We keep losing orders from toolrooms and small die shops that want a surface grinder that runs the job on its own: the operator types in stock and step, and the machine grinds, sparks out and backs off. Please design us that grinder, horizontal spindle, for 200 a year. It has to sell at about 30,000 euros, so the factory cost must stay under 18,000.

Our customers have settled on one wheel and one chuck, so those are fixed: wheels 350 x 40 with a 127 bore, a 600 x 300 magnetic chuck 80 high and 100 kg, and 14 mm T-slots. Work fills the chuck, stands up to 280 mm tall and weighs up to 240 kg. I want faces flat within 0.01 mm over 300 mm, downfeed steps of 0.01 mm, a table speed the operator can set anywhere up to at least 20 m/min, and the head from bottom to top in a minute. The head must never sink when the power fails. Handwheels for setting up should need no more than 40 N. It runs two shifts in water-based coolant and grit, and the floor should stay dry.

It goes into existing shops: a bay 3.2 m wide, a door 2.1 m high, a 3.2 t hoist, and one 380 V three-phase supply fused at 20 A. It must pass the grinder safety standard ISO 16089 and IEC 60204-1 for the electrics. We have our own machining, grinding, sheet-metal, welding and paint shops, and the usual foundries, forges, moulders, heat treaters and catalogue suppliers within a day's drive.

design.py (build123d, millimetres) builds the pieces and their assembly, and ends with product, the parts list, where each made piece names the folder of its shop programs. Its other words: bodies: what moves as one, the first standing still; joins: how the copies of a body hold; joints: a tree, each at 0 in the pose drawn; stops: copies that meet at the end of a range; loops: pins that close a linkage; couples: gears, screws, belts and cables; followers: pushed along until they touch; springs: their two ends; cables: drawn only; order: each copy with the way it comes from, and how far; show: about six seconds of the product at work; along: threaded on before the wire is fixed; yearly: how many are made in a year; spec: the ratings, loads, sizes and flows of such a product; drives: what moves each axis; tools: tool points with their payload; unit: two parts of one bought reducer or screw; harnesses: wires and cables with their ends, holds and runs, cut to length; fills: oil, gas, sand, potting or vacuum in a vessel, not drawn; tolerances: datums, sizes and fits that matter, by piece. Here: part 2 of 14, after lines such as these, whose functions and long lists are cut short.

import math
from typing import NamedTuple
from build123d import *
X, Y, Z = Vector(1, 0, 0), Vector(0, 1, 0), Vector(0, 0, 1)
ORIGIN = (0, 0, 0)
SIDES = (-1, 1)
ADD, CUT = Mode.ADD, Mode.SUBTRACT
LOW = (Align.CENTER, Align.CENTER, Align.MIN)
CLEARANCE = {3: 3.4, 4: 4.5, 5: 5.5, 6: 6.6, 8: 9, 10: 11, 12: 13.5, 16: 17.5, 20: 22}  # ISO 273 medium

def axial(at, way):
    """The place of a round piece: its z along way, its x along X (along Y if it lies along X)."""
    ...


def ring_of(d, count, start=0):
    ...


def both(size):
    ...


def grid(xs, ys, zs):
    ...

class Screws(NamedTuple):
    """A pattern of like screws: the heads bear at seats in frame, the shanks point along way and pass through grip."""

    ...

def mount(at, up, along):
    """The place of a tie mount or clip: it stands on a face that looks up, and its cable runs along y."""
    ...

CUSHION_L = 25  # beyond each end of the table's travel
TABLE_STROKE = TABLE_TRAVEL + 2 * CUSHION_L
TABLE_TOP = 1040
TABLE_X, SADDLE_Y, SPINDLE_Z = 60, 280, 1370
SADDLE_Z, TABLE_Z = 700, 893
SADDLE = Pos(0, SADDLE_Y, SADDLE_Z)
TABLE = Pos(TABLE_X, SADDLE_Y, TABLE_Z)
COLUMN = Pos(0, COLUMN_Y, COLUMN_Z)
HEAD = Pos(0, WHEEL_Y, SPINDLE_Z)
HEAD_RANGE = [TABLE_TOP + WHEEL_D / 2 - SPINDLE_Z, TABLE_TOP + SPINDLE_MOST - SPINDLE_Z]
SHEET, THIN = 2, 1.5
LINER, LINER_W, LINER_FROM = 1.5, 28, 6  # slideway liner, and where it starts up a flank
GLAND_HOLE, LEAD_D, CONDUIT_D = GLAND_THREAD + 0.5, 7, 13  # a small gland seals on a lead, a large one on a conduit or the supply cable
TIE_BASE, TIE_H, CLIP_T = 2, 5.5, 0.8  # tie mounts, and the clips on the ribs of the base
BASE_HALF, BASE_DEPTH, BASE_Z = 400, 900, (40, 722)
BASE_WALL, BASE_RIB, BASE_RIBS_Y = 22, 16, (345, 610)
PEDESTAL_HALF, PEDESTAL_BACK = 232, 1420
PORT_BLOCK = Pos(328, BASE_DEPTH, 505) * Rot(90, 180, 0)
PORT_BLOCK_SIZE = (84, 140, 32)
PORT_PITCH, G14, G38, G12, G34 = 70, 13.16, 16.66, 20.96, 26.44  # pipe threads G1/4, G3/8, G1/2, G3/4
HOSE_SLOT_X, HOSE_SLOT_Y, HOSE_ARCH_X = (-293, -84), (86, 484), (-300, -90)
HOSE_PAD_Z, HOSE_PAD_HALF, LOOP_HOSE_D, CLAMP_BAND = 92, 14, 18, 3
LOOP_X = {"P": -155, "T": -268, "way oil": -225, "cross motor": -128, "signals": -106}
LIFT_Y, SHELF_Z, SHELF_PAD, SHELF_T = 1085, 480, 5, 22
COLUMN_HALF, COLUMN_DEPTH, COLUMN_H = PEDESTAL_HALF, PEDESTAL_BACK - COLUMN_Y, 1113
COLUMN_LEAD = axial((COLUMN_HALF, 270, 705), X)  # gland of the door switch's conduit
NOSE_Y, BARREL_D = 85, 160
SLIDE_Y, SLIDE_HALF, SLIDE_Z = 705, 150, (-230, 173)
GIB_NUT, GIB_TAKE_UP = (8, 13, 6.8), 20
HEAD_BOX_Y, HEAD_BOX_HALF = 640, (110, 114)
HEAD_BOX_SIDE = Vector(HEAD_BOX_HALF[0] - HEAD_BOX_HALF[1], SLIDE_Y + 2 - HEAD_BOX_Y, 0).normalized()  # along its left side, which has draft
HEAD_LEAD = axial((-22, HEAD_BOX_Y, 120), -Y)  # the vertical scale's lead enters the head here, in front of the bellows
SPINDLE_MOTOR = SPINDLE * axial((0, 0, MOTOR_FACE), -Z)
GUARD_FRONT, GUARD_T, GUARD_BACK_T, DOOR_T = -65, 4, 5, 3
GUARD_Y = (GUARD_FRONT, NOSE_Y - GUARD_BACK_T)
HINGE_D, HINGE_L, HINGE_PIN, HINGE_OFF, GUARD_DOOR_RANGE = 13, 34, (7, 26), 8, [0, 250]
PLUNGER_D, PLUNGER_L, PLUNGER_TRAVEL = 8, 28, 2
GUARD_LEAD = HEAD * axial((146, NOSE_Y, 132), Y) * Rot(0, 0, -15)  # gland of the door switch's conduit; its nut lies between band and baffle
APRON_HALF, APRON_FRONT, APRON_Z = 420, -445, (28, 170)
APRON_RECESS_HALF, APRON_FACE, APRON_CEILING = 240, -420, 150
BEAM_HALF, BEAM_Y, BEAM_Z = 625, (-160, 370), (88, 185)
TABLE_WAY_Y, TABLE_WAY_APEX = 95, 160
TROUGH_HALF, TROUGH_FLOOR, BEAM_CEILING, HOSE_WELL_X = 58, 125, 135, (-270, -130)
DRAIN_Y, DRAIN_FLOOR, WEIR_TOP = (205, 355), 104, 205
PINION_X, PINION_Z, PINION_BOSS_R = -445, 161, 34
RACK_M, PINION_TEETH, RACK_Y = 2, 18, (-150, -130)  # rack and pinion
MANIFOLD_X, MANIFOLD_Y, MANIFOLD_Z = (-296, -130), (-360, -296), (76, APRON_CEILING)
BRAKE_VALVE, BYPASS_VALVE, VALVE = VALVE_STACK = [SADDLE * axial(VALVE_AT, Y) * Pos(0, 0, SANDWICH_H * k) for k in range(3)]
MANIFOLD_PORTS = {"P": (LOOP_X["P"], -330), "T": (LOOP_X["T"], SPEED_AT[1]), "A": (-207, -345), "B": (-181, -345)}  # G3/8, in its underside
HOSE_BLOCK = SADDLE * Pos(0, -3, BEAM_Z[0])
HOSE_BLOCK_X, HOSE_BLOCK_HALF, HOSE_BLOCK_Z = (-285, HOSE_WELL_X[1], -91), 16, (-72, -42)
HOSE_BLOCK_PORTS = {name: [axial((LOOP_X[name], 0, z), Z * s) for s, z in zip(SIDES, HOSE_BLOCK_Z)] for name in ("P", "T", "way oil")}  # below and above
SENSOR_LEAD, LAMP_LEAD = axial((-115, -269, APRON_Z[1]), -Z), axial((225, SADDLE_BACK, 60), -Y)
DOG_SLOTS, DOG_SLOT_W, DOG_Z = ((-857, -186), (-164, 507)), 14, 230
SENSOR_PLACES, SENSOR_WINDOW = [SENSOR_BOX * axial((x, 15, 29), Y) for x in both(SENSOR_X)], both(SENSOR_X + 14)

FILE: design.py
SENSOR_NUT_PLACES = [place * Pos(0, 0, z) for z in (-4, 3) for place in SENSOR_PLACES]
RAIL_X, RAIL_Z, RAIL_Y, RAIL_D, RAIL_POST_W, RAIL_POST_BORE = 458, 18, (-285, 245), 12, 30, 12.2
RAIL = SADDLE * axial((RAIL_X, 0, RAIL_Z), Y)
RAIL_POSTS_Y = (RAIL_Y[0] + 10, RAIL_Y[1] - 10)
RAIL_POST_PLACES = [SADDLE * Pos(APRON_HALF, y, RAIL_Z) for y in RAIL_POSTS_Y]
RAIL_POST_SCREWS = Screws("ISO4762", 6, 25, 12, -X, grid([APRON_HALF + 12], [y + dy for y in RAIL_POSTS_Y for dy in both(8)], [48]), SADDLE)
RAIL_SET_SCREWS = Screws("ISO4026", 6, 6, 0, -X, grid([RAIL_D / 2 + 6], [0], RAIL_POSTS_Y), RAIL)
CROSS_DOGS_Y, CROSS_DOG_R = (-220, 150), 13
CROSS_DOG_PLACES = [RAIL * Pos(0, 0, y) for y in CROSS_DOGS_Y]
CROSS_DOG_SCREWS = Screws("ISO4762", 5, 10, 3, -X, grid([RAIL_D / 2 + 10], [0], CROSS_DOGS_Y), RAIL)
CROSS_SWITCH = Pos(BASE_HALF, 262, 660)
CROSS_SWITCH_SCREWS = Screws("ISO4762", 6, 16, 6, -X, grid([6], both(42), [0]), CROSS_SWITCH)
CROSS_PLUNGER_PLACES = [Pos(RAIL_X, CROSS_SWITCH.position.Y + y, SADDLE_Z + RAIL_Z - CROSS_DOG_R + PLUNGER_TRAVEL) for y in both(14)]
SCALE, SCALE_L = SADDLE * Pos(-APRON_HALF, 60, 48), 480
SCALE_SCREWS = Screws("ISO4762", 5, 25, 18, X, grid([-18], both(SCALE_L / 2 - 8), [0]), SCALE)
READER = Pos(-BASE_HALF, 355, 690)
READER_SCREWS = Screws("ISO4762", 5, 16, 6, X, grid([-6], both(22), [-20]), READER)

# ---------------------------------------------------------------- sizes: table and cylinder

TABLE_HALF, TABLE_SIDE, TRAY_Z = 572, 170, (121, 169, 190)
TRAY_KEEL, TRAY_RIM, TRAY_WALL = (590, 200), (843, 277), 10
FACE_L, FACE_W, FACE_Z, SUMP_Z = 635, 305, TABLE_TOP - TABLE_Z, 115
CLAMP_LAND = (352, 32)  # the middle T-slot runs on for the chuck clamps: half length, half width
T_SLOT, T_SLOT_PITCH = (14, 24, 9, 24), 100  # T-slot 14: throat, head room, its height, depth
TABLE_BAYS_X, TABLE_CEILING = range(-440, 441, 220), 100  # cored from below
DOG_SLOT = (10, 17, 7, 17)  # T-slot 10
TABLE_APEX = SADDLE_Z + TABLE_WAY_APEX - TABLE_Z
TABLE_LINER_PLACES = [TABLE * Pos(0, y, TABLE_APEX) * Rot(0, 0, 90) * Rot(0, -45 * s, 0) * Pos(s * (LINER_FROM + LINER_W / 2), 0, 0) for y in both(TABLE_WAY_Y) for s in SIDES]
WING_L, WING_H, WING_WALL, WING_LUG = 474, 117, 8, (370, 390)
WING_RIB, WING_RIB_Z, WING_HAUNCH = 12, (40, 15), 18  # a rib takes the rod's thrust from the lug to the flange: its lower edge clears the cylinder, and drops at the lug
WING_LOCK_HOLE, WING_LOCK_DEPTH = (8, -TABLE_SIDE, 57), 16
WING_CLAMP_HOLES, WING_CLAMP_D = grid((100, 230), both(60), [WING_H]), CLEARANCE[6]  # under the tray; the wing is screwed down by them for milling
WING_PLACES = [TABLE * Rot(0, 0, turn) * Pos(TABLE_HALF, 0, 0) for turn in (180, 0)]
WING_FLANGE, WING_SEAT, WING_SEAT_D = 16, 18, 22  # the screws' heads bear on milled bosses inside the flange
WING_SCREWS = [Screws("ISO4762", 10, 35, WING_SEAT, -X, grid([WING_SEAT], both(105), (30, 88)), place) for place in WING_PLACES]
RACK_X, RACK_H = (-875, -15), TABLE_Z - SADDLE_Z - PINION_Z - RACK_M * (PINION_TEETH / 2 - 1)
RACK_SCREWS = Screws("ISO4762", 6, 16, 5, Z, grid([PINION_X - TABLE_X + (tooth + 0.5) * math.pi * RACK_M for tooth in (-54, -6, 31, 73)], [sum(RACK_Y) / 2], [-5]), TABLE)
RACK_PAD_X, RACK_PAD_Y, RACK_PAD_HALF, RACK_PAD_H = -RACK_SCREWS.seats[0][0] - TABLE_HALF, (128, TABLE_SIDE - WING_WALL / 2), 12, 24  # in the wing
RACK_DOWEL, RACK_DOWELS = (6, 20), grid([PINION_X - TABLE_X + (tooth + 0.5) * math.pi * RACK_M for tooth in (2, 60)], [sum(RACK_Y) / 2], [-8])
DOGS_X, DOG_SIZE = (-480, 250), (both(15), (-20, 0), (-38, 14))
DOG_PLACES = [TABLE * Pos(x, -TABLE_SIDE, SADDLE_Z + DOG_Z - TABLE_Z) for x in DOGS_X]
DOG_NUT_PLACES = [place * Rot(90, 0, 0) for place in DOG_PLACES]
DOG_SCREWS = Screws("ISO4762", 8, 35, 20, Y, grid(DOGS_X, [-TABLE_SIDE - 20], [SADDLE_Z + DOG_Z - TABLE_Z]), TABLE)
BORE_D, TUBE_D, ROD_D, PISTON_L, CYLINDER_Z, SPIGOT_L = 40, 50, 20, 60, 168, 15
ROD_THREAD, PISTON_WEB, PISTON_LAND = (14, 1.5, 20), 60, 28  # the rods end in blind holes, so that no oil passes through the piston
ROD_PLAY = 0.08  # before its hard chrome
ROD_FLATS, ROD_FLATS_L, TOMMY_HOLE = 13, 12, 8  # a spanner holds each rod beyond its nuts, a bar the piston between its seals
SPEAR_D, SPEAR_END = (25.9, 25.6), PISTON_L / 2 + CUSHION_L  # a tapered spear enters each cylinder end, and throttles the oil that it traps
TUBE_LEAD_IN = 1.5  # for the seals
CYLINDER = SADDLE * Pos(0, 0, CYLINDER_Z)
TUBE_HALF = (TABLE_STROKE + PISTON_L) / 2 + SPIGOT_L
CYLINDER_END_PLACES = [CYLINDER * Rot(0, 0, turn) * axial((TUBE_HALF, 0, 0), X) for turn in (0, 180)]
CYLINDER_SCREWS = Screws("ISO4762", 10, 30, 15, -Z, [(s * (TUBE_HALF + x), s * y, TROUGH_FLOOR + 15) for s in SIDES for x, y in ((43, 47), (43, -47), (12, -47))], SADDLE)
CYLINDER_DOWEL, CYLINDER_DOWELS = (10, 30), [(s * (TUBE_HALF + 27.5), s * -47, TROUGH_FLOOR) for s in SIDES]  # they take the cylinder's thrust
CYLINDER_DOWEL_PLACES = [SADDLE * Pos(x, y, z - CYLINDER_DOWEL[1] / 2) for x, y, z in CYLINDER_DOWELS]
PISTON = CYLINDER * Pos(TABLE_X, 0, 0)
CYLINDER_END_L, PISTON_SEAL, ROD_SEAL, SPIGOT_SEAL = 55, (30, BORE_D, 7), (ROD_D, 28, 5), (35, 3)
CYLINDER_SEAT_X = (TUBE_HALF - 3, TUBE_HALF + CYLINDER_END_L + 3)
PISTON_SEAL_PLACES = [PISTON * axial(X * s * PISTON_LAND / 2, X * s) for s in SIDES]
GLAND_PLATE_PLACES = [place * Pos(0, 0, CYLINDER_END_L) for place in CYLINDER_END_PLACES]
ROD_SEAL_PLACES = [place * Rot(180, 0, 0) for place in GLAND_PLATE_PLACES]
SPIGOT_SEAL_PLACES = [place * Pos(0, 0, -SPIGOT_L / 2) for place in CYLINDER_END_PLACES]
GLAND_PLATE_SCREWS = [Screws("ISO4762", 5, 16, 6, -Z, [(x, y, 6) for x, y in ring_of(44, 4, 45)], place) for place in GLAND_PLATE_PLACES]
CYLINDER_PORT, CYLINDER_CHAMBER, WIPER = axial((30, 0, 20), X), (26, 28), (ROD_D, 28, 4)
ROD_BUSH = (ROD_D, 23, 15)
ROD_BUSH_Z = CYLINDER_END_L - ROD_SEAL[2] - 1 - ROD_BUSH[2]
ROD_BUSH_PLACES = [place * Pos(0, 0, ROD_BUSH_Z) for place in CYLINDER_END_PLACES]
WIPER_PLACES = [place * axial((0, 0, 6), -Z) for place in GLAND_PLATE_PLACES]
BANJO_PLACES = [*[SADDLE * axial((*at, MANIFOLD_Z[0]), -Z) * Rot(0, 0, -90) for at in MANIFOLD_PORTS.values()], *[place * CYLINDER_PORT * Rot(0, 0, -90) for place in CYLINDER_END_PLACES],
                *[HOSE_BLOCK * HOSE_BLOCK_PORTS[name][1] * Rot(0, 0, -90) for name in "PT"]]
ROD_PLACES = [PISTON * axial(ORIGIN, X * s) for s in SIDES]
# Each rod holds its lug between two buffers, and so finds the line of the cylinder; a nut inside and two outside squeeze them
ROD_NUT, ROD_WASHER, ROD_BUFFER, BUFFER_SQUEEZE = (16, 24, 8), (17, 30, 3), (16, 30, 6), 0.6
ROD_STUD, BUFFER_FITTED = (TABLE_HALF + WING_LUG[0] - 19, TABLE_HALF + WING_LUG[1] + 42), ROD_BUFFER[2] - BUFFER_SQUEEZE
LUG_FACES = [place * axial((0, 0, TABLE_HALF + z), Z * s) for s, z in zip(SIDES, WING_LUG) for place in ROD_PLACES]
ROD_BUFFER_PLACES, ROD_WASHER_PLACES = ([place * Pos(0, 0, z) for place in LUG_FACES] for z in (-BUFFER_SQUEEZE / 2, BUFFER_FITTED))
ROD_NUT_PLACES = [place * Pos(0, 0, ROD_WASHER[2] + ROD_NUT[2] * k) for k in range(2) for place in ROD_WASHER_PLACES[2 * k :]]
CHUCK, CHUCK_SIZE, CHUCK_LEDGE = TABLE * Pos(0, 0, FACE_Z), (600, 300, 80), 12
CHUCK_CLAMP_X, CHUCK_CLAMP_SIZE, CHUCK_CLAMP_HEEL = 310, ((-21, 39), both(25), (0, 25)), 27  # two thirds of the screw's pull reach the toe
CHUCK_CLAMP_PLACES = [CHUCK * Rot(0, 0, turn) * Pos(CHUCK_CLAMP_X, 0, 0) for turn in (180, 0)]
CHUCK_SCREWS = Screws("ISO4762", 12, 45, CHUCK_CLAMP_SIZE[2][1], -Z, grid(both(CHUCK_CLAMP_X), [0], CHUCK_CLAMP_SIZE[2][1:]), CHUCK)

# ---------------------------------------------------------------- sizes: splash guards

END_GUARD_X, END_GUARD_TOP = (-701, 726), (573, 372)  # inner edge and height, left and right
END_GUARD_SCREWS = [Screws("ISO7380", 6, 10, SHEET, X * -s, grid([s * (TRAY_RIM[0] + SHEET)], (-200, 0, 200), [182]), TABLE) for s in SIDES]
PANEL_Z, PANEL_LAP, PANEL_FLANGE, PANEL_FOOT = (TRAY_Z[2], 273, 374), 14, 10, 18
GUIDE_H = 176
GUIDE_PLACES = [TABLE * Pos(x, -TRAY_RIM[1], PANEL_Z[0] + 2 + GUIDE_H / 2) * Rot(0, turn, 0) for x, turn in zip(END_GUARD_X, (180, 0))]
WALL = SADDLE * Pos(0, BEAM_Y[1], 0)
WALL_HALF, WALL_FLAT, WALL_Z, WALL_KNEE, WALL_GAP = 1092, 972, (166, 838), 535, (-298, 270)
WALL_POSTS_X, WALL_POST_SIZE = (-330, 286), (30, 35)
WEIR_T, WALL_POST_FOOT = BEAM_Y[1] - DRAIN_Y[1], 44  # the posts reach down the front of the weir
# A shutter covers the wall's notch. It slides in two guides on the wall, and hangs by two rollers from rods on the head, along which the saddle carries it
SHUTTER_ROD_X, SHUTTER_ROD_Z, SHUTTER_ROD_D, SHUTTER_ROD_Y = 131, -112, 16, (NOSE_Y, SLIDE_Y + 18)
SHUTTER_ROD_SEAT, SHUTTER_ROD_SEATS = (SHUTTER_ROD_D + 0.5, 22), grid(both(SHUTTER_ROD_X), [SLIDE_Y], [SHUTTER_ROD_Z])
SHUTTER_ROD_PLACES = [HEAD * Pos(x, 0, SHUTTER_ROD_Z) for x in both(SHUTTER_ROD_X)]
SHUTTER_ROD_SCREWS = Screws("ISO4762", 6, 16, GUARD_BACK_T, Y, grid(both(SHUTTER_ROD_X), [GUARD_Y[1]], [SHUTTER_ROD_Z]), HEAD)
SHUTTER_OFF, SHUTTER_HALF, SHUTTER_NOTCH, SHUTTER_Z = 30, 250, 180, (-395, -124, -74)  # heights from the spindle: lower edge, notch, top
SHUTTER = WALL * Pos(0, -SHUTTER_OFF, SPINDLE_Z - SADDLE_Z)
SHUTTER_ROLLER, ROLLER_Y = (8.2, 22, 50), 14
ROLLER_SCREWS = [Screws("ISO4762", 8, 70, 60, X * s, [(s * (SHUTTER_NOTCH + SHEET - 60), ROLLER_Y, SHUTTER_ROD_Z + (SHUTTER_ROD_D + SHUTTER_ROLLER[1]) / 2)], SHUTTER) for s in SIDES]
ROLLER_PLACES = [screws.places[0] * axial((0, 0, -0.6), -Z) for screws in ROLLER_SCREWS]
ROLLER_NUT_PLACES = [screws.places[0] * Pos(0, 0, z - screws.grip) for z in (SHEET, -GIB_NUT[2]) for screws in ROLLER_SCREWS]
SHUTTER_GUIDE_X, SHUTTER_GUIDE_Y, SHUTTER_GUIDE_L = (SHUTTER_HALF - 7, SHUTTER_HALF + 18), (SHEET - 40, SHEET), 370
SHUTTER_GROOVE = (SHUTTER_GUIDE_X[0], SHUTTER_HALF + 0.5), (-SHUTTER_OFF - SHEET - 0.5, 0.5 - SHUTTER_OFF)
SHUTTER_GUIDE_PLACES = [WALL * Pos(0, 0, 450) * Rot(0, turn, 0) for turn in (0, 180)]
SHUTTER_GUIDE_SCREWS = Screws("ISO4762", 6, 16, SHEET, -Y, grid(both(sum(SHUTTER_GUIDE_X) / 2), [2 * SHEET], both(130)), SHUTTER_GUIDE_PLACES[0])
NOTCH_HALF, NOTCH_TOP = SHUTTER_ROD_X + SHUTTER_ROD_D, 590  # lets the wheelhead and its rods down
NOTCH_FLOOR = SPINDLE_Z + HEAD_RANGE[0] - SADDLE_Z + SHUTTER_ROD_Z - SHUTTER_ROD_D
WALL_POST_PLACES = [WALL * Pos(x, 0, WEIR_TOP) for x in WALL_POSTS_X]
WALL_SCREWS = Screws("ISO7380", 6, 12, SHEET, -Y, grid((-600, -490, -380, 380, 490, 600), [SHEET], [188]), WALL)
WALL_POST_SCREWS = Screws("ISO7380", 6, 12, 2 * SHEET, -Y, grid(WALL_POSTS_X, [2 * SHEET], (250, 425, 600)), WALL)
WALL_FOOT_SCREWS = Screws("ISO7380", 6, 30, 2 * SHEET + WEIR_T, -Y, grid(WALL_POSTS_X, [2 * SHEET], (175, 194)), WALL)
STIFFENER_PLACES = [WALL * Pos(x, SHEET, WALL_Z[0]) for x in both(780)]
DRIP_LIPS = ((0, (-WALL_HALF, WALL_POSTS_X[0] - 16)), (SHEET, (WALL_GAP[0] + 1, WALL_GAP[1] - 1)))  # the face that each is welded to, and its ends
DRIP_Z, DRIP_OUT, DRIP_TROUGH_X, DRIP_FALL = WEIR_TOP + 4, WEIR_T + 5, 312, 1.5
DRIP_TROUGH = WALL * Pos(DRIP_TROUGH_X, 0, DRIP_Z) * Rot(0, -DRIP_FALL, 0)
MAST_SIZE, MAST_HOLE, MAST_REACH = (30, 30, 500), GLAND_HOLE, 225
MAST = TABLE * Pos(TRAY_RIM[0] + SHEET + MAST_SIZE[0] / 2, 255, 200)

MAST_ARM = MAST * Pos(0, 0, MAST_SIZE[2] - MAST_SIZE[1] / 2)
# The chuck's lead is clamped in a gland at the end guard, and in another under the arm, from which it hangs 85 behind the splash wall
MAST_WAYS = [MAST * axial((-MAST_SIZE[0] / 2 - SHEET, 0, 22), -X), MAST_ARM * axial((0, MAST_REACH - 20, -MAST_SIZE[1] / 2), -Z)]
MAST_NUT_PLACES = [place * Pos(0, 0, -walls * SHEET - 5) * Rot(0, 0, 90) for place, walls in zip(MAST_WAYS, (2, 1))]
GUTTER_END, GUTTER_Y, GUTTER_Z, GUTTER_FLANGE = -1430, (200, 368), (58, 166), 6
GUTTER_SPOUT = (-875, 250)
SPOUT, SPOUT_D, RETURN_HOSE_D = SADDLE * Pos(*GUTTER_SPOUT, GUTTER_Z[0]), 45, 50
GUTTER_SCREWS = Screws("ISO4762", 6, 16, GUTTER_FLANGE, X, [(-BEAM_HALF - GUTTER_FLANGE, y, z) for y, z in ((186, 110), (186, 165), (240, 96), (315, 96), (351, 122), (362.5, 178))], SADDLE)
LAMP = WALL * Pos(WALL_POSTS_X[1], -10, WALL_Z[1])
LAMP_HEAD = Pos(127, -200, -10) * Rot(0, 39, 0)  # the mast passes behind it
LAMP_SCREWS = Screws("ISO4762", 5, 16, 6, -Z, grid(both(9), [0], [6]), LAMP)

# ---------------------------------------------------------------- sizes: cabinet and console

CABINET_SIZE, CABINET_FRONT, CABINET_TOP, CABINET_DOOR_D = (700, 444, 238), 60, 581, 18  # along the base, high, out from it
CABINET = Pos(BASE_HALF, CABINET_FRONT + CABINET_SIZE[0] / 2, CABINET_TOP - CABINET_SIZE[1] / 2) * Rot(90, 90, 0)
CABINET_LIP, CABINET_EDGE, GASKET_T = 20, 12, 6  # round the opening a lip, whose edge stands up into the door's gasket
PLATE_STANDOFF, PLATE_T = 14, 6
PLATE_Z = SHEET + PLATE_STANDOFF + PLATE_T
CABINET_SCREWS = Screws("ISO4762", 8, 35, PLATE_Z, -Z, grid(both(305), (-180, 140), [PLATE_Z]), CABINET)
STANDOFF_PLACES = [CABINET * Pos(x, y, SHEET) for x, y, _ in CABINET_SCREWS.seats]
CABINET_DOOR = CABINET * Pos(0, 0, CABINET_SIZE[2])
CABINET_PIVOT = (BASE_HALF + CABINET_SIZE[2], CABINET_FRONT + CABINET_SIZE[0] + HINGE_OFF)
CABINET_HINGE_PLACES = [Pos(*CABINET_PIVOT, z) * Rot(0, 0, -90) for z in (215, 503)]
CAM_LOCK = CABINET_DOOR * Pos(-305, 0, CABINET_DOOR_D)
CAM_SCREWS = Screws("ISO4762", 5, 10, 3, Z, [(0, 0, -CABINET_DOOR_D - SHEET - 3)], CAM_LOCK)
ISOLATOR = axial((571, CABINET_FRONT, 444), -Y)
GLAND_PLACES = [axial((490, 100, CABINET_TOP - CABINET_SIZE[1]), -Z), axial((580, CABINET_FRONT + CABINET_SIZE[0], 190), Y)]  # supply, chuck
OUTLET_PLACES, OUTLET_Z = [axial((x, CABINET_FRONT + CABINET_SIZE[0], 190), Y) for x in (445, 490, 535)], (-12, 22)  # sockets of coolant pump, separator and oil pump
GLAND_NUT_PLACES = [place * Pos(0, 0, -SHEET - 5) for place in (*GLAND_PLACES, *OUTLET_PLACES)]
CABINET_FAN, CABINET_VENT = axial((578, 330, CABINET_TOP - CABINET_SIZE[1]), -Z), axial((540, CABINET_FRONT + CABINET_SIZE[0], 400), Y)
FILTER_CUT, FILTER_SIZE, FAN_DEPTH = 92, 108, 46
POST_AT, POST_D, POST_H, PIVOT_D, PIVOT_L, PIVOT_BORE = (578, 250), 95, 73, 60, 60, 38
POST = Pos(*POST_AT, CABINET_TOP)
POST_BRACKET_T, POST_BRACKET_W, POST_HOLE = 12, 240, 40  # takes the console's weight to the base
POST_SCREWS = Screws("ISO4762", 8, 25, POST_BRACKET_T + SHEET, Z, [(x, y, -POST_BRACKET_T - SHEET) for x, y in ring_of(78, 4, 45)], POST)
POST_BRACKET_SCREWS = Screws("ISO4762", 10, 30, POST_BRACKET_T + SHEET, -X, grid([BASE_HALF + SHEET + POST_BRACKET_T - POST_AT[0]], (-70, 0, 70), [-45]), POST)
ARM_L, ARM_W, ARM_H, ARM_WALL, ARM_TURN, ARM_OVER = 845, 80, 50, 5, -81, 45
ARM = POST * Pos(0, 0, POST_H) * Rot(0, 0, ARM_TURN)
ARM_CAP = ARM * Pos(ARM_L + ARM_OVER + ARM_WALL / 2, 0, ARM_H / 2)
SOCKET, SOCKET_D, SOCKET_H = ARM * Pos(ARM_L, 0, ARM_H), 90, 90
CONSOLE_TURN, CONSOLE_PIVOT_Y, CONSOLE_FLANGE = -74, 168, 8
SWIVEL = SOCKET * Pos(0, 0, SOCKET_H)
CONSOLE = SWIVEL * Rot(0, 0, CONSOLE_TURN - ARM_TURN) * Pos(0, -CONSOLE_PIVOT_Y, CONSOLE_FLANGE)
# The arm's stops keep the console, however it is turned, 100 or more from the table's path with the saddle right forward
ARM_RANGE, CONSOLE_RANGE = [-5, 8], [-15, 105]
DOUBLER_T, DOUBLER_Y, SPIGOT_HOLE = 6, (8, 212), 50  # a plate from side to side takes the console's floor to its pivot
ARM_COLLAR = [(SPIGOT_HOLE - 0.2, ARM_WALL)]
CONSOLE_COLLAR = [(SOCKET_D, CONSOLE_FLANGE), (SPIGOT_HOLE - 0.2, CONSOLE_FLANGE + SHEET + DOUBLER_T + 4)]
PIVOT_GROOVE_R, PIVOT_GROOVE_Z, PIVOT_GROOVE_W = 26, -25, 10.2
ARM_DRAG_SCREWS = Screws("ISO4026", 10, 25, 0, X, [(-PIVOT_GROOVE_R - 25, 0, PIVOT_GROOVE_Z)], ARM)
CONSOLE_DRAG_SCREWS = Screws("ISO4026", 10, 25, 0, X, [(-PIVOT_GROOVE_R - 25, 0, PIVOT_GROOVE_Z)], SWIVEL)
ARM_LOCK_SCREWS = Screws("ISO4026", 10, 25, 0, X, [(0.04 - PIVOT_D / 2 - 25, 0, -52)], ARM)
CLAMP_LEVER, CLAMP_LEVER_D = SWIVEL * axial((0, PIVOT_D / 2 - 0.04, -45), Y) * Rot(0, 0, 160), 8
ARM_COVER = ARM * axial((-ARM_OVER - ARM_WALL, 0, ARM_H / 2), -X)
ARM_COVER_SCREWS = Screws("ISO7380", 4, 8, SHEET, -Z, grid(both(30), both(12), [SHEET]), ARM_COVER)
ARM_LEADS = [ARM_COVER * Pos(x, 0, SHEET) for x in both(13)]
ARM_TIES_X = (260, ARM_L - 230)
ARM_TIE_HOLES, ARM_TIE_HOLE = grid(ARM_TIES_X, (-26.5, -4, 26.5), [0]), 7  # in the arm's floor; the cable ties are closed from below, and the holes drain it
CONSOLE_HALF = 225
CONSOLE_OUTLINE = [(0, 0), (215, 0), (352, 120), (352, 393), (302, 393), (256, 196), (0, 60)]
DESK, FASCIA = (CONSOLE * Pos(0, *a) * Rot(math.degrees(math.atan2(b[1] - a[1], b[0] - a[0])), 0, 0) for a, b in (CONSOLE_OUTLINE[:4:-1], CONSOLE_OUTLINE[5:3:-1]))
PANEL, PANEL_SIZE = DESK * Pos(0, 143, SHEET), (422, 262)
PANEL_SCREWS = Screws("ISO7380", 4, 8, SHEET, -Z, [at for at in grid((-205, 0, 205), (-125, 0, 125), [0]) if at != ORIGIN], PANEL)
DEVICE_HOLE, DEVICE_DEPTH = 22.3, 42
BUTTON_PLACES = [PANEL * Pos(x, y) for x, y in ((-174, -89), (-133, -89), (-73, -89), (-12, -89), (48, -89), (-174, 27), (-133, 27))]
SELECTOR_PLACES = [PANEL * Pos(x, y) * Rot(0, 0, turn) for x, y, turn in ((-174, -27, 45), (-153, 82, 45), (132, 27, 0), (173, 27, -45))]
PLUG_PLACES = [PANEL * Pos(x, -27) for x in (132, 173)]
START_BUTTON, STOP_BUTTON, STEP_KNOB, BUZZER = (PANEL * Pos(x, y) for x, y in ((108, -89), (173, -92), (-133, -27), (153, 82)))
DEVICE_PLACES = [*BUTTON_PLACES, *SELECTOR_PLACES, *PLUG_PLACES, START_BUTTON, STOP_BUTTON, STEP_KNOB, BUZZER]
DEVICE_NUT_PLACES = [place * Pos(0, 0, -SHEET) for place in (ISOLATOR, CAM_LOCK, *DEVICE_PLACES)]
TOUCH_Y, TOUCH_SIZE, TOUCH_CUT = 39, (209, 155), (192, 138)
READOUT, READOUT_SIZE, READOUT_CUT = FASCIA * Pos(-81, 102), (260, 145), (244, 129)
TOUCH, TOUCH_DEPTH, READOUT_DEPTH = PANEL * Pos(0, TOUCH_Y), 36, 32
TOUCH_SCREWS, READOUT_SCREWS = (Screws("ISO7380", 4, 8, THIN, Z, grid(both(60), [0], [-deep - THIN]), place) for place, deep in ((TOUCH, TOUCH_DEPTH), (READOUT, READOUT_DEPTH)))
EARTH_SCREWS = Screws("ISO7380", 4, 8, SHEET, -Z, [(136, -107, 0)], PANEL)
KEY_PITCH = (17.6, 16.3)
READOUT_KEYS = [*[(108.5 - KEY_PITCH[0] * k, 24.5 - KEY_PITCH[1] * row) for row, count in enumerate((6, 6, 5, 6, 10, 10)) for k in range(count)], (3, 47), (3, 16)]
READOUT_WINDOWS, WINDOW_SIZE = [Pos(x, y, 1) for x, y in ((-64.5, 47), (-64.5, 16), (64.5, 47))], (101, 18, 1)
GRIP_HALF, GRIP_D, GRIP_OUT, GRIP_Z = 158, 28, 45, 26
GRIP_SCREWS = Screws("ISO4762", 8, 16, SHEET, -Y, grid(both(GRIP_HALF), [SHEET], [GRIP_Z]), CONSOLE)
CLIP = FASCIA * Pos(146, 183)
CLIP_SCREWS = Screws("ISO7380", 4, 8, 3, -Z, grid(both(36), [0], [3]), CLIP)
CONSOLE_BACK, CONSOLE_BACK_SIZE = CONSOLE * Pos(0, CONSOLE_OUTLINE[2][0], 256) * Rot(90, 180, 0), (420, 240)
CONSOLE_BACK_SCREWS = Screws("ISO7380", 4, 8, THIN, -Z, grid(both(200), both(110), [THIN]), CONSOLE_BACK)
PENDANT = CONSOLE * Pos(CONSOLE_HALF, 312, 212) * Rot(90, 90, 0)
PENDANT_DIAL = PENDANT * Pos(0, -25, 30)
MAGNETS = grid([0], (-45, 0), [0])
HOOK_HALF, HOOK_TOP = 14, 105
HOOK_SEAT, HOOK_OUT, HOOK_TIP = 34, 15, 9  # it reaches up into a pocket in the pendant's back
MAGNET_PLACES = [PENDANT * Pos(at) for at in MAGNETS]
CORD_D, COIL_D, COIL_PITCH, COIL_TURNS, CORD_STRAIGHT = 6, 16, 14, 28, 180  # the pendant's cord
COIL = PENDANT * axial((-COIL_D / 2, -91 - CORD_STRAIGHT, 15), -Y)
CORD_END = COIL * Pos(COIL_D / 2, 0, COIL_PITCH * (COIL_TURNS + 1))
HOOK_SCREWS = Screws("ISO7380", 4, 8, SHEET, -Z, grid(both(7), [HOOK_TOP - 10], [SHEET]), PENDANT)
CLINCH_HOLE, CLINCHED = 5.4, {"Console tray": [CONSOLE_BACK_SCREWS], "Console face": [PANEL_SCREWS, CLIP_SCREWS], "Console right side": [HOOK_SCREWS]}  # clinch nuts M4
CLINCH_HOSTS, CLINCH_PLACES = zip(*[(host, place * axial((0, 0, -screws.grip - SHEET), -Z)) for host, patterns in CLINCHED.items() for screws in patterns for place in screws.places])
PENDANT_LEAD = ARM * axial((ARM_L + 10, -16, 0), -Z)
POST_LANES = {"Console loom": (-3, 4, 17), "Pendant cord": (3, -12, CORD_D)}  # along and across the arm, and thick

# ---------------------------------------------------------------- sizes: switchgear

PLATE = CABINET * Pos(0, 0, PLATE_Z)
DIN_W, DIN_H, DIN_T = 35, 7.5, 1  # DIN rail 35 x 7.5
DIN_L, DIN_X, DIN_ROWS = 430, -75, (145, 10, -150)  # terminals; controller and contactors; breakers and supply
TRUNK_W, TRUNK_H, TRUNK_T, TRUNK_PITCH, TRUNK_ROWS = 25, 60, 1.5, 15, (90, -70)
DIN_PLACES, TRUNK_PLACES = ([PLATE * Pos(DIN_X, y) for y in rows] for rows in (DIN_ROWS, TRUNK_ROWS))
DIN_SCREWS, TRUNK_SCREWS = ([Screws("ISO7380", 4, 8, t, -Z, grid((-180, 0, 180), [0], [t]), place) for place in places] for t, places in ((DIN_T, DIN_PLACES), (TRUNK_T, TRUNK_PLACES)))
RISER, RISER_L = PLATE * Pos(DIN_X - (DIN_L + TRUNK_W) / 2 - 0.5, sum(TRUNK_ROWS) / 2) * Rot(0, 0, 90), TRUNK_ROWS[0] - TRUNK_ROWS[1] + TRUNK_W  # it links the front ends of the two trunkings
RISER_SCREWS = Screws("ISO7380", 4, 8, TRUNK_T, -Z, grid(both(50), [0], [TRUNK_T]), RISER)
TIERS, STRIP_TIERS = (20, 42), (22, 34)  # wire entries over the plate: power and control; of a terminal strip


class Module(NamedTuple):
    """Like devices side by side on a DIN rail; the first has its middle at first. below, above: the marks of the terminals on that side, tier by tier."""

    wide: float
    high: float
    deep: float
    below: tuple
    above: tuple
    rail: Location
    first: float = 0
    count: int = 1
    tiers: tuple = TIERS

    @property
    def places(self):
        return [self.rail * Pos(self.first + (self.wide + 1) * k, 0) for k in range(self.count)]

    @property
    def entries(self):
        """Where the wire of each terminal goes in."""
        rows = [(side, z, marks.split()) for side, tiers in zip(SIDES, (self.below, self.above)) for z, marks in zip(self.tiers, tiers)]
        return {mark: (self.wide * ((k + 0.5) / len(marks) - 0.5), side * self.high / 2, z) for side, z, marks in rows for k, mark in enumerate(marks) if mark != "."}


def marked(form, first, last):
    return " ".join(form.format(k) for k in range(first, last + 1))


EARTH_TERMINALS = Module(62, 44, 52, *[(marked(form, 1, 10), marked(form, 11, 20)) for form in ("{}a", "{}b")], DIN_PLACES[0], -170, tiers=STRIP_TIERS)
TERMINALS = EARTH_TERMINALS._replace(first=-107, count=5)  # two for the console; switches and saddle; motors and lubricator; 24 V and 0 V, each tier bridged
PLC = Module(100, 90, 80, ("L+ M 1L+ I21 I22 I23 " + marked("Q{}", 2, 7), marked("Q{}", 8, 15) + " . . . .", ". . . . . . . . Q1 M1 Q0 M0"),
             (marked("I{}", 5, 20), "", "10V AI AM FE1 . . . . P24 P0 " + marked("I{}", 0, 4) + " FE2"), DIN_PLACES[1], -163, tiers=(38, 48, 56))
SAFETY_RELAY = Module(22.5, 90, 110, ("13 37 S34", "14 38 48"), ("A1 A2", "S11 S12 S21 S22"), DIN_PLACES[1], -100, tiers=PLC.tiers)
LINE_CONTACTOR = Module(45, 85, 97, ("1 3 5", "1b 3b 5b", "A1 21 22 31 32 A2 A2b"), ("2 4 6", "2b 4b 6b", "13 13b 14"), DIN_PLACES[1], -65, tiers=(TIERS[0], 28, TIERS[1]))  # b: the second clamp of a terminal
CONTACTORS = LINE_CONTACTOR._replace(high=78, deep=92, first=-19, count=4)  # spindle, oil pump, coolant pump, separator
SPINDLE_BRAKE = Module(45, 78, 110, ("L1 L2", "11 12 B1 B2"), ("T1 T2",), DIN_PLACES[1], 165)
CROSS_STARTER = Module(22.5, 90, 110, ("1 3 5", "1b 3b 5b", "US R L GND"), ("2 4 6",), DIN_PLACES[1], 200, tiers=CONTACTORS.tiers)
MAIN_BREAKER = Module(54, 82, 74, ("1 3 5",), ("2 4 6",), DIN_PLACES[2], -185)
MOTOR_BREAKERS = MAIN_BREAKER._replace(wide=45, high=90, deep=80, first=-134, count=5)  # spindle, oil pump, coolant pump, separator, feeds
TRANSFORMER_BREAKER = Module(36, 82, 74, ("2 4",), ("1 3",), DIN_PLACES[2], 92)
CONTROL_BREAKERS = Module(18, 82, 74, ("1 N1",), ("2 N2",), DIN_PLACES[2], 120, 2)  # chuck; 24 V supply, fan and lubricator
SUPPLY = Module(54, 90, 104, (), ("L N PE", "plus minus"), DIN_PLACES[2], 178)
BUSBAR, BUSBAR_SIZE, BUSBAR_FEED = MOTOR_BREAKERS.places[0] * Pos(0, -MOTOR_BREAKERS.high / 2, TIERS[0]), (12, 14), (42, 18, 30)  # a comb feeds the overload breakers from below
DRIVE_SIZE, CHUCK_CONTROL_SIZE = (60, 140, 150), (46, 140, 110)
DRIVE_TERMINALS = Module(*DRIVE_SIZE, ("L1 L2 L3 PE .", "24V 0V STO SON RDY . .", "PUL PUL0 DIR DIR0 . ."), ("", "", "", "U V W E .", "BK BK0 ."), PLATE * Pos(200, 45), tiers=(*TIERS, 54, 70, 80))
CHUCK_TERMINALS = Module(*CHUCK_CONTROL_SIZE, ("L N PE .", "24V 0V ON DEM OK . .", "P M E ."), (), PLATE * Pos(268, 45), tiers=(*TIERS, 98))
DRIVE, CHUCK_CONTROL = DRIVE_TERMINALS.rail, CHUCK_TERMINALS.rail
ENCODER_SOCKET, PLC_SOCKET = axial((-6, DRIVE_SIZE[1] / 2, 125), Y), Pos(30, 0, PLC.deep)
D_SUB_9, D_SUB_15, RJ45 = (17, 8.4, 6), (25.3, 8.4, 6), (11.9, 6.9, 13)  # sockets, IEC 60807-3 and 60603-7: wide, high, deep
DRIVE_SCREWS = [Screws("ISO4762", 5, 10, 3, -Z, grid([0], both(78), [3]), place) for place in (DRIVE, CHUCK_CONTROL)]
TRANSFORMER, TRANSFORMER_H = PLATE * Pos(226, -122), 140
TRANSFORMER_SCREWS = Screws("ISO7380", 6, 10, 3, -Z, grid(both(45), both(64), [3]), TRANSFORMER)
TRANSFORMER_TERMINALS = Module(80, 24, 14, ("1U 1V L1 N1 L2 N2",), (". PE",), TRANSFORMER, tiers=(TRANSFORMER_H - 7,))  # its link earths N
EARTH_BOLT = Screws("ISO4762", 6, 10, 1.6, -Z, [(153, 20, 1.6)], PLATE)
BASE_EARTH_BOLT = EARTH_BOLT._replace(seats=[(-15, 190, EARTH_BOLT.grip)], frame=CABINET)  # on the casting, in a hole of the cabinet's back
CABINET_EARTH, DOOR_EARTH = CABINET * Pos(-315, 185, SHEET), CABINET_DOOR * axial((290, 0, CABINET_DOOR_D - SHEET), -Z)
SWITCH_BLOCK, SWITCH_BLOCK_SIZE = ISOLATOR * Pos(0, 0, -28), 48
ISOLATOR_TERMINALS = Module(42, SWITCH_BLOCK_SIZE, SWITCH_BLOCK_SIZE, ("2 4 6",), ("1 3 5",), SWITCH_BLOCK, tiers=(-34,))
CONSOLE_SLOPE = CONSOLE * Pos(0, *CONSOLE_OUTLINE[1]) * Rot(Vector(X).get_angle(Vector(CONSOLE_OUTLINE[2]) - CONSOLE_OUTLINE[1]), 0, 0) * Pos(0, 0, SHEET)
CONSOLE_RAIL = CONSOLE_SLOPE * Pos(0, 105)
CONSOLE_RAIL_SCREWS = Screws("ISO7380", 4, 8, SHEET + DIN_T, Z, [(x, y, -SHEET) for x, y, _ in DIN_SCREWS[0].seats], CONSOLE_RAIL)  # they earth the console's case, on bare metal
EARTH_NUT_PLACES = [place * axial((0, 0, -screws.grip), -Z) for screws in (EARTH_SCREWS, CONSOLE_RAIL_SCREWS) for place in screws.places]
CONSOLE_STRIP_PLACES = [CONSOLE_RAIL * Pos(x, 0) for x in both(120)]  # for the left and the right of the panel
TOUCH_SOCKET, TOUCH_SUPPLY = (axial((x, 48, -TOUCH_DEPTH), -Z) for x in (-30, -70))
*SCALE_SOCKETS, READOUT_SUPPLY = [axial((x, -READOUT_CUT[1] / 2, -21), -Y) for x in (100, 56, -20)]
SUPPLY_SOCKET = (12, 8.5, 8)  # for a two-pole plug of pitch 5.08

# ---------------------------------------------------------------- sizes: hydraulic unit

OIL_TANK, OIL_HALF, OIL_FLOOR, OIL_LID_T = Pos(500, 2090, 330), (350, 268), -270, 5  # z = 0 is the top of the lid
OIL_T, OIL_LIP = 3, 30
OIL_END_PLACES = [OIL_TANK * Rot(0, 0, turn) * Pos(OIL_HALF[0], 0, 0) for turn in (0, 180)]
OIL_SKID_PLACES = [OIL_TANK * Pos(x, 0, OIL_FLOOR) for x in both(290)]
OIL_BAFFLE, OIL_BAFFLE_H, OIL_DRAIN = OIL_TANK * Pos(40, 0, OIL_FLOOR), 200, OIL_TANK * Pos(-180, 30 - OIL_HALF[1], OIL_FLOOR)
LEVEL_GAUGE, LEVEL_BOLTS, LEVEL_BOLT_D = OIL_TANK * axial((-180, -OIL_HALF[1], -85), -Y), grid([0], both(38), [0]), 10
LEVEL_NUT_PLACES = [LEVEL_GAUGE * Pos(x, y, -OIL_T - 5) for x, y, _ in LEVEL_BOLTS]
OIL_LID_SCREWS = Screws("ISO4762", 8, 16, OIL_LID_T + OIL_T, -Z, [*grid(both(122), both(252), [0]), *grid(both(334), [0], [0])], OIL_TANK)
EYE_BOLTS = Screws("DIN580", 8, 15, OIL_LID_T + OIL_T, -Z, grid(both(334), both(250), [0]), OIL_TANK)
WELD_NUT_PLACES = [OIL_TANK * Pos(x, y, -EYE_BOLTS.grip) * Rot(180, 0, 0 if y else 90) for x, y, _ in (*EYE_BOLTS.seats, *OIL_LID_SCREWS.seats)]  # under the tank's lip
PUMP_Z, MOTOR_FOOT_T = 100, 12
PUMP_MOTOR = OIL_TANK * Pos(-98, 0, PUMP_Z) * Rot(90, -90, 0)  # z points at the pump, y up
PUMP_MOTOR_SCREWS = Screws("ISO4017", 10, 25, MOTOR_FOOT_T + OIL_LID_T, -Z, grid((-30, 110), both(80), [MOTOR_FOOT_T]), OIL_TANK)  # IEC 100L feet
PUMP_SCREWS = Screws("ISO4762", 10, 30, 16, -Z, grid(both(45), both(45), [16]), PUMP_MOTOR)
SUCTION_AT, SUCTION_D, SUCTION_WALL, SUCTION_BEND, PUMP_PORT = (-128, 190), 25, 2, 55, 58
PIPE_FOOT, STRAINER_THREAD, SUCTION_FLANGE_T = OIL_FLOOR + 80, (SUCTION_D, 1.5, 15), 3
STRAINER = OIL_TANK * Pos(*SUCTION_AT, PIPE_FOOT)
PUMP_OUTLET, PUMP_INLET = (OIL_TANK * axial((SUCTION_AT[0], s * PUMP_PORT, PUMP_Z), Y * s) for s in SIDES)
GAUGE = Pos((PUMP_OUTLET * Pos(0, 28, 75)).position)
TEE_L, RELIEF_HALF = 95, 28
RELIEF = Pos((PUMP_OUTLET * Pos(0, 0, TEE_L + RELIEF_HALF)).position)  # in line after the gauge, set to 45 bar, 10 over the pump's compensator
DROP_PIPE_D, DROP_PIPE_WALL, DROP_PIPE_TOP, DROP_PIPE_PORT = 28, 5, 12, 19  # they take the relief valve's and the pump case's oil down under the oil level
DROP_PIPE_PLACES = [OIL_TANK * Pos(x, y, DROP_PIPE_TOP) for x, y in ((170, -200), (-30, -140))]
CASE_DRAIN = PUMP_MOTOR * axial((64, 0, 89), X)
SUCTION_SCREWS = Screws("ISO7380", 5, 10, 3, -Z, [(SUCTION_AT[0] + x, SUCTION_AT[1] + y, 3) for x, y in ring_of(80, 4)], OIL_TANK)
FILLER = OIL_TANK * Pos(-250, 190, 0)
FILLER_SCREWS = Screws("ISO7380", 4, 8, 3, -Z, [(x, y, 3) for x, y in ring_of(73, 3, 90)], FILLER)
COOLER_X, COOLER_Y, COOLER_H = (245, 293), (-110, 175), 256
COOLER_SCREWS = Screws("ISO4762", 8, 20, 4 + OIL_LID_T, -Z, grid([sum(COOLER_X) / 2], (COOLER_Y[0] - 13, COOLER_Y[1] + 13), [4]), OIL_TANK)
MOTOR_NUT_PLACES, COOLER_NUT_PLACES = ([place * axial((0, 0, -screws.grip), -Z) for place in screws.places] for screws in (PUMP_MOTOR_SCREWS, COOLER_SCREWS))  # under the lid
RETURN_AT, RETURN_D, RETURN_WALL, RETURN_Z = (188, 140), 18, 1.5, 232
RETURN_TOP, GROMMET_WALL = RETURN_Z - 28, 3
COOLER_PORTS = [(COOLER_X[0] - 26, y, z) for y, z in ((RETURN_AT[1], RETURN_Z), (COOLER_Y[0] + 21, 24))]
NIPPLE_L, NIPPLE_STUD = 40, {G12: 14, G14: 12}  # ISO 1179 stud ends
PORT_PLACES = [*[PORT_BLOCK * Pos(0, y, PORT_BLOCK_SIZE[2]) for y in both(PORT_PITCH / 2)], OIL_TANK * axial(COOLER_PORTS[1], -X), *[PORT_BLOCK * axial((0, y, 0), -Z) for y in both(PORT_PITCH / 2)],
               *[RELIEF * axial(way * RELIEF_HALF, way) for way in (-Y, X)], DROP_PIPE_PLACES[0], *[HOSE_BLOCK * HOSE_BLOCK_PORTS[name][0] for name in "PT"]]
REDUCER_H = 10
CASE_DRAIN_PLACES = [CASE_DRAIN, DROP_PIPE_PLACES[1] * Pos(0, 0, REDUCER_H)]

# ---------------------------------------------------------------- sizes: coolant set

SUMP, SUMP_HALF, SUMP_L, SUMP_H = Pos(-665, 380, 111), 197, 800, 263  # z = 0 is the underside of the tank
SUMP_END_PLACES = [SUMP * Pos(0, y, 0) for y in (0, SUMP_L - SHEET)]
DECK_T, BEARER_T, CASTOR_D = 6, 8, 75  # the plates' thickness
DECK_Z = SUMP_H + DECK_T
CASTORS_Y = (50, SUMP_L - 50)
CASTORS = grid(both(157), CASTORS_Y, [-BEARER_T])
CASTOR_PLACES = [SUMP * Pos(at) for at in CASTORS]
CASTOR_AXLE = CASTOR_D / 2 + BEARER_T - SUMP.position.Z
CASTOR_SCREWS = Screws("ISO7380", 6, 10, 3, Z, [(x + dx, y + dy, z - 3) for x, y, z in CASTORS for dx in both(28) for dy in both(30)], SUMP)
COOLANT_PUMP = SUMP * Pos(-8, 100, DECK_Z)
DRAIN_INLET = SUMP * Pos(160, 760, DECK_Z)
COOLANT_PUMP_SCREWS = Screws("ISO4762", 6, 16, 10, -Z, [(x, y, 10) for x, y in ring_of(122, 4, 45)], COOLANT_PUMP)
SEPARATOR = SUMP * Pos(-10, 490, DECK_Z)
SEPARATOR_MOTOR = (170, 252)
PUMP_TAIL, SEPARATOR_INLET = COOLANT_PUMP * axial((70, 0, 27), X), SEPARATOR * axial((5, 0, 135), -Y)
SEPARATOR_SCREWS = Screws("ISO7380", 6, 10, 4, -Z, grid(both(124), (25, 275), [4]), SEPARATOR)
# The return hose is clipped to the deck behind the pump, across the saddle's travel: its free 520 swing sideways, and bend to R 150 at the least
RETURN_CLAMP = SUMP * Pos(22, 237, DECK_Z) * Rot(0, 0, 120)
RETURN_CLAMP_WAY = RETURN_CLAMP * axial((0, 0, RETURN_HOSE_D / 2 + CLAMP_BAND), -Y)
RETURN_CLAMP_SCREWS = Screws("ISO7380", 6, 10, CLAMP_BAND, -Z, [(36, 0, CLAMP_BAND)], RETURN_CLAMP)
SUMP_DRAIN = SUMP * Pos(0, 22, 0)
DRAIN_PLACES, DRAIN_BOSS, DRAIN_D = (SUMP_DRAIN, OIL_DRAIN), (both(16), both(18), (-32, 0)), 12
DRAIN_PORT = axial((0, DRAIN_BOSS[1][0], -19), -Y)
DRAIN_PLUG_PLACES = [place * DRAIN_PORT for place in DRAIN_PLACES]


# ---------------------------------------------------------------- sizes: what holds the wiring

MOTOR_BOX_HALF, MOTOR_BOX_BACK = 56, -190  # the spindle motor's terminal box
MOTOR_GLAND = axial((22, 140, MOTOR_BOX_BACK), -Z)
SERVO_SOCKETS = [axial((0, 52, z), Y) for z in (-82, -116)]  # motor and brake; encoder
CROSS_MOTOR_LEAD = axial((-16, 77, -91), -X)
COIL_LEADS = [place * axial(at, -Z) for place, at in ((BYPASS_VALVE, (-70, -27, 14)), (VALVE, (-50, -29, 16)), (VALVE, (44, -29, 16)))]
RIB_WINDOW_X, RIB_WINDOW_SILL = 190, 420

TIES = {  # tie mounts, by the piece that carries them; but for the first three
    "Base": {"base corner": mount((378, BASE_DEPTH, 672), Y, -X), "pedestal right front": mount((PEDESTAL_HALF, 985, 676), X, Y), "pedestal right": mount((PEDESTAL_HALF, 1390, 686), X, Y),
             "pedestal left": mount((-PEDESTAL_HALF, 1390, 688), -X, -Y), "pedestal left front": mount((-PEDESTAL_HALF, 985, 660), -X, -Y),
             "base left rear": mount((-BASE_HALF, 860, 660), -X, -Y), "base left": mount((-BASE_HALF, 560, 660), -X, -Y),
             "way oil": mount((LOOP_X["way oil"], BASE_RIBS_Y[1], HOSE_PAD_Z), -Z, -Y)},
    "Shelf": {f"shelf {name}": mount((x, LIFT_Y, SHELF_Z - SHELF_PAD), Z, Y) for name, x in (("power", 135), ("signals", 180))},
    "Column": {f"column {name} {k + 1}": COLUMN * mount((x, COLUMN_DEPTH, z), Y, Z) for name, x in (("spindle", 145), ("signals", 172)) for k, z in enumerate((420, 650))},
    "Oil tank lid": {"oil tank": OIL_TANK * mount((290, -175, 0), Z, -X)},
    "Oil tank end-1": {"oil tank end": OIL_END_PLACES[0] * mount((0, -205, -190), X, (Y + Z * 2).normalized())},
    "Coolant deck": {"coolant deck": SUMP * mount((180, 440, DECK_Z), Z, -X)},
    "Mounting plate": {f"plate {k + 1}": PLATE * mount((x, y, 0), Z, along) for k, (x, y, along) in enumerate(((235, 150, X), (308, 70, Y), (308, -70, Y)))},
    "Cabinet": {name: PLATE * mount((s * (CABINET_SIZE[0] / 2 - SHEET), y, z), X * -s, Y) for name, s, y, z in (("supply", -1, -50, 85), ("feeder", -1, -70, 125), ("door bond", 1, -120, 125))},
    "Cabinet floor": {"floor": PLATE * mount((-255, SHEET - CABINET_SIZE[1] / 2, 85), Y, X)},
    "Wheelhead": {"head": HEAD * mount(Vector(-HEAD_BOX_HALF[0], HEAD_BOX_Y, 10) + HEAD_BOX_SIDE * 24, Z.cross(HEAD_BOX_SIDE), Z)},
    "Spindle motor": {"motor": SPINDLE_MOTOR * mount((-MOTOR_BOX_HALF, 150, -134), -X, Z)},
    "Hose block": {f"block {name}": HOSE_BLOCK * mount((LOOP_X[name], -HOSE_BLOCK_HALF, -52), -Y, Z) for name in ("cross motor", "signals")},
    "Saddle": {**{f"beam {name}": SADDLE * mount((LOOP_X[name], -152, BEAM_Z[0]), -Z, -Y) for name in ("cross motor", "signals")},
               **{f"apron {name}": SADDLE * mount((x, y, APRON_CEILING), -Z, X) for name, x, y in (("cross motor", 0, -249), ("valves", -142, -285), ("lamp", 60, -285))},
               **{f"beam lamp {k + 1}": SADDLE * mount((LAMP_LEAD.position.X, y, BEAM_Z[0]), -Z, Y) for k, y in enumerate((-152, 195))}},
    "Right splash wall": {f"wall {k + 1}": mount((320, WALL.position.Y + SHEET, z), Y, Z) for k, z in enumerate((1020, 1380))},
    "Console doubler": {"console floor": CONSOLE * mount((-125, CONSOLE_PIVOT_Y, SHEET + DOUBLER_T), Z, X)},
    "Console tray": {"console slope": CONSOLE_SLOPE * mount((0, 25, 0), Z, X)},
    "Touch panel": {f"panel {name}": TOUCH * mount((s * 75, -45, -TOUCH_DEPTH), -Z, Y) for name, s in zip(("left", "right"), SIDES)},
}
STUCK_ON = ("Oil tank end-1", "Cabinet", "Cabinet floor", "Right splash wall", "Console doubler", "Console tray", "Touch panel")  # on sheet, away from the coolant, they are stuck; elsewhere screwed
TIE_PLACES = {name: place for mounts in TIES.values() for name, place in mounts.items()}
TIE_SCREWS = {host: [Screws("ISO7380", 4, 8, TIE_BASE, -Z, [(0, 0, TIE_BASE)], place) for place in mounts.values()] for host, mounts in TIES.items() if host not in STUCK_ON}
FRAME_TIE_SCREWS = [screws for host in ("Base", "Shelf", "Column", "Oil tank lid", "Coolant deck", "Mounting plate") for screws in TIE_SCREWS[host]]
HEAD_TIE_SCREWS, SADDLE_TIE_SCREWS = [*TIE_SCREWS["Wheelhead"], *TIE_SCREWS["Spindle motor"]], [*TIE_SCREWS["Hose block"], *TIE_SCREWS["Saddle"]]
RIB_CLIPS = {  # pushed onto the edges of the core windows
    **{f"rib {name}": mount((RIB_WINDOW_X, BASE_RIBS_Y[k], z), -X, Y) for name, k, z in (("motors", 1, 484), ("feeds", 1, 510), ("saddle", 1, 535), ("signals", 1, 560), ("switch", 0, 546))},
    **{f"loop {name}": mount((LOOP_X[name], BASE_RIBS_Y[1], RIB_WINDOW_SILL), Z, -Y) for name in ("cross motor", "signals")},
    "rib lubricator": mount((-RIB_WINDOW_X, BASE_RIBS_Y[1], 490), X, -Y), "arch lubricator": mount((HOSE_ARCH_X[0], BASE_RIBS_Y[0], 400), X, -Y),
}
TIE_BARS = {
    "cabinet": CABINET * mount((88, 170, SHEET), Z, X), "column": COLUMN * mount((145, COLUMN_DEPTH, 715), Y, Z),
    "motor": SPINDLE_MOTOR * mount((-46, 120, MOTOR_BOX_BACK), -Z, Y),
}
BAR_SCREWS = {name: Screws("ISO7380", 5, 10, SHEET * (2 if name == "cabinet" else 1), -Z, grid((-14, -27), [0], [SHEET]), place) for name, place in TIE_BARS.items()}
LARGE_GLAND_PLACES = [*GLAND_PLACES, COLUMN * COLUMN_LEAD, GUARD_LEAD, MAST_WAYS[1]]
SMALL_GLAND_PLACES = [HEAD * HEAD_LEAD, SADDLE * LAMP_LEAD * Rot(180, 0, 0), MAST_WAYS[0], PENDANT_LEAD]
LOCK_NUT_PLACES = [*GLAND_NUT_PLACES, GUARD_LEAD * Pos(0, 0, -GUARD_BACK_T - 5), *MAST_NUT_PLACES, PENDANT_LEAD * Pos(0, 0, -ARM_WALL - 5)]

# ---------------------------------------------------------------- features, each added to the piece being built


def block(xs, ys, zs, mode=ADD):
    with Locations((min(xs), min(ys), min(zs))):
        Box(*(abs(b - a) for a, b in (xs, ys, zs)), align=Align.MIN, mode=mode)


def rods(starts, way, d, length, mode=ADD):
    with Locations(*[axial(at, way) for at in starts]):
        Cylinder(d / 2, length, align=LOW, mode=mode)


def rod(start, way, d, length, mode=ADD):
    rods([start], way, d, length, mode)


def disc(d, zs, mode=ADD):
    rod((0, 0, min(zs)), Z, d, abs(zs[1] - zs[0]), mode)


def oblong(us, vs, r=0):
    (u0, u1), (v0, v1) = sorted(us), sorted(vs)
    return [(u0, v0, r), (u1, v0, r), (u1, v1, r), (u0, v1, r)]


def hexagon(flats):
    return ring_of(flats / math.cos(math.pi / 6), 6)
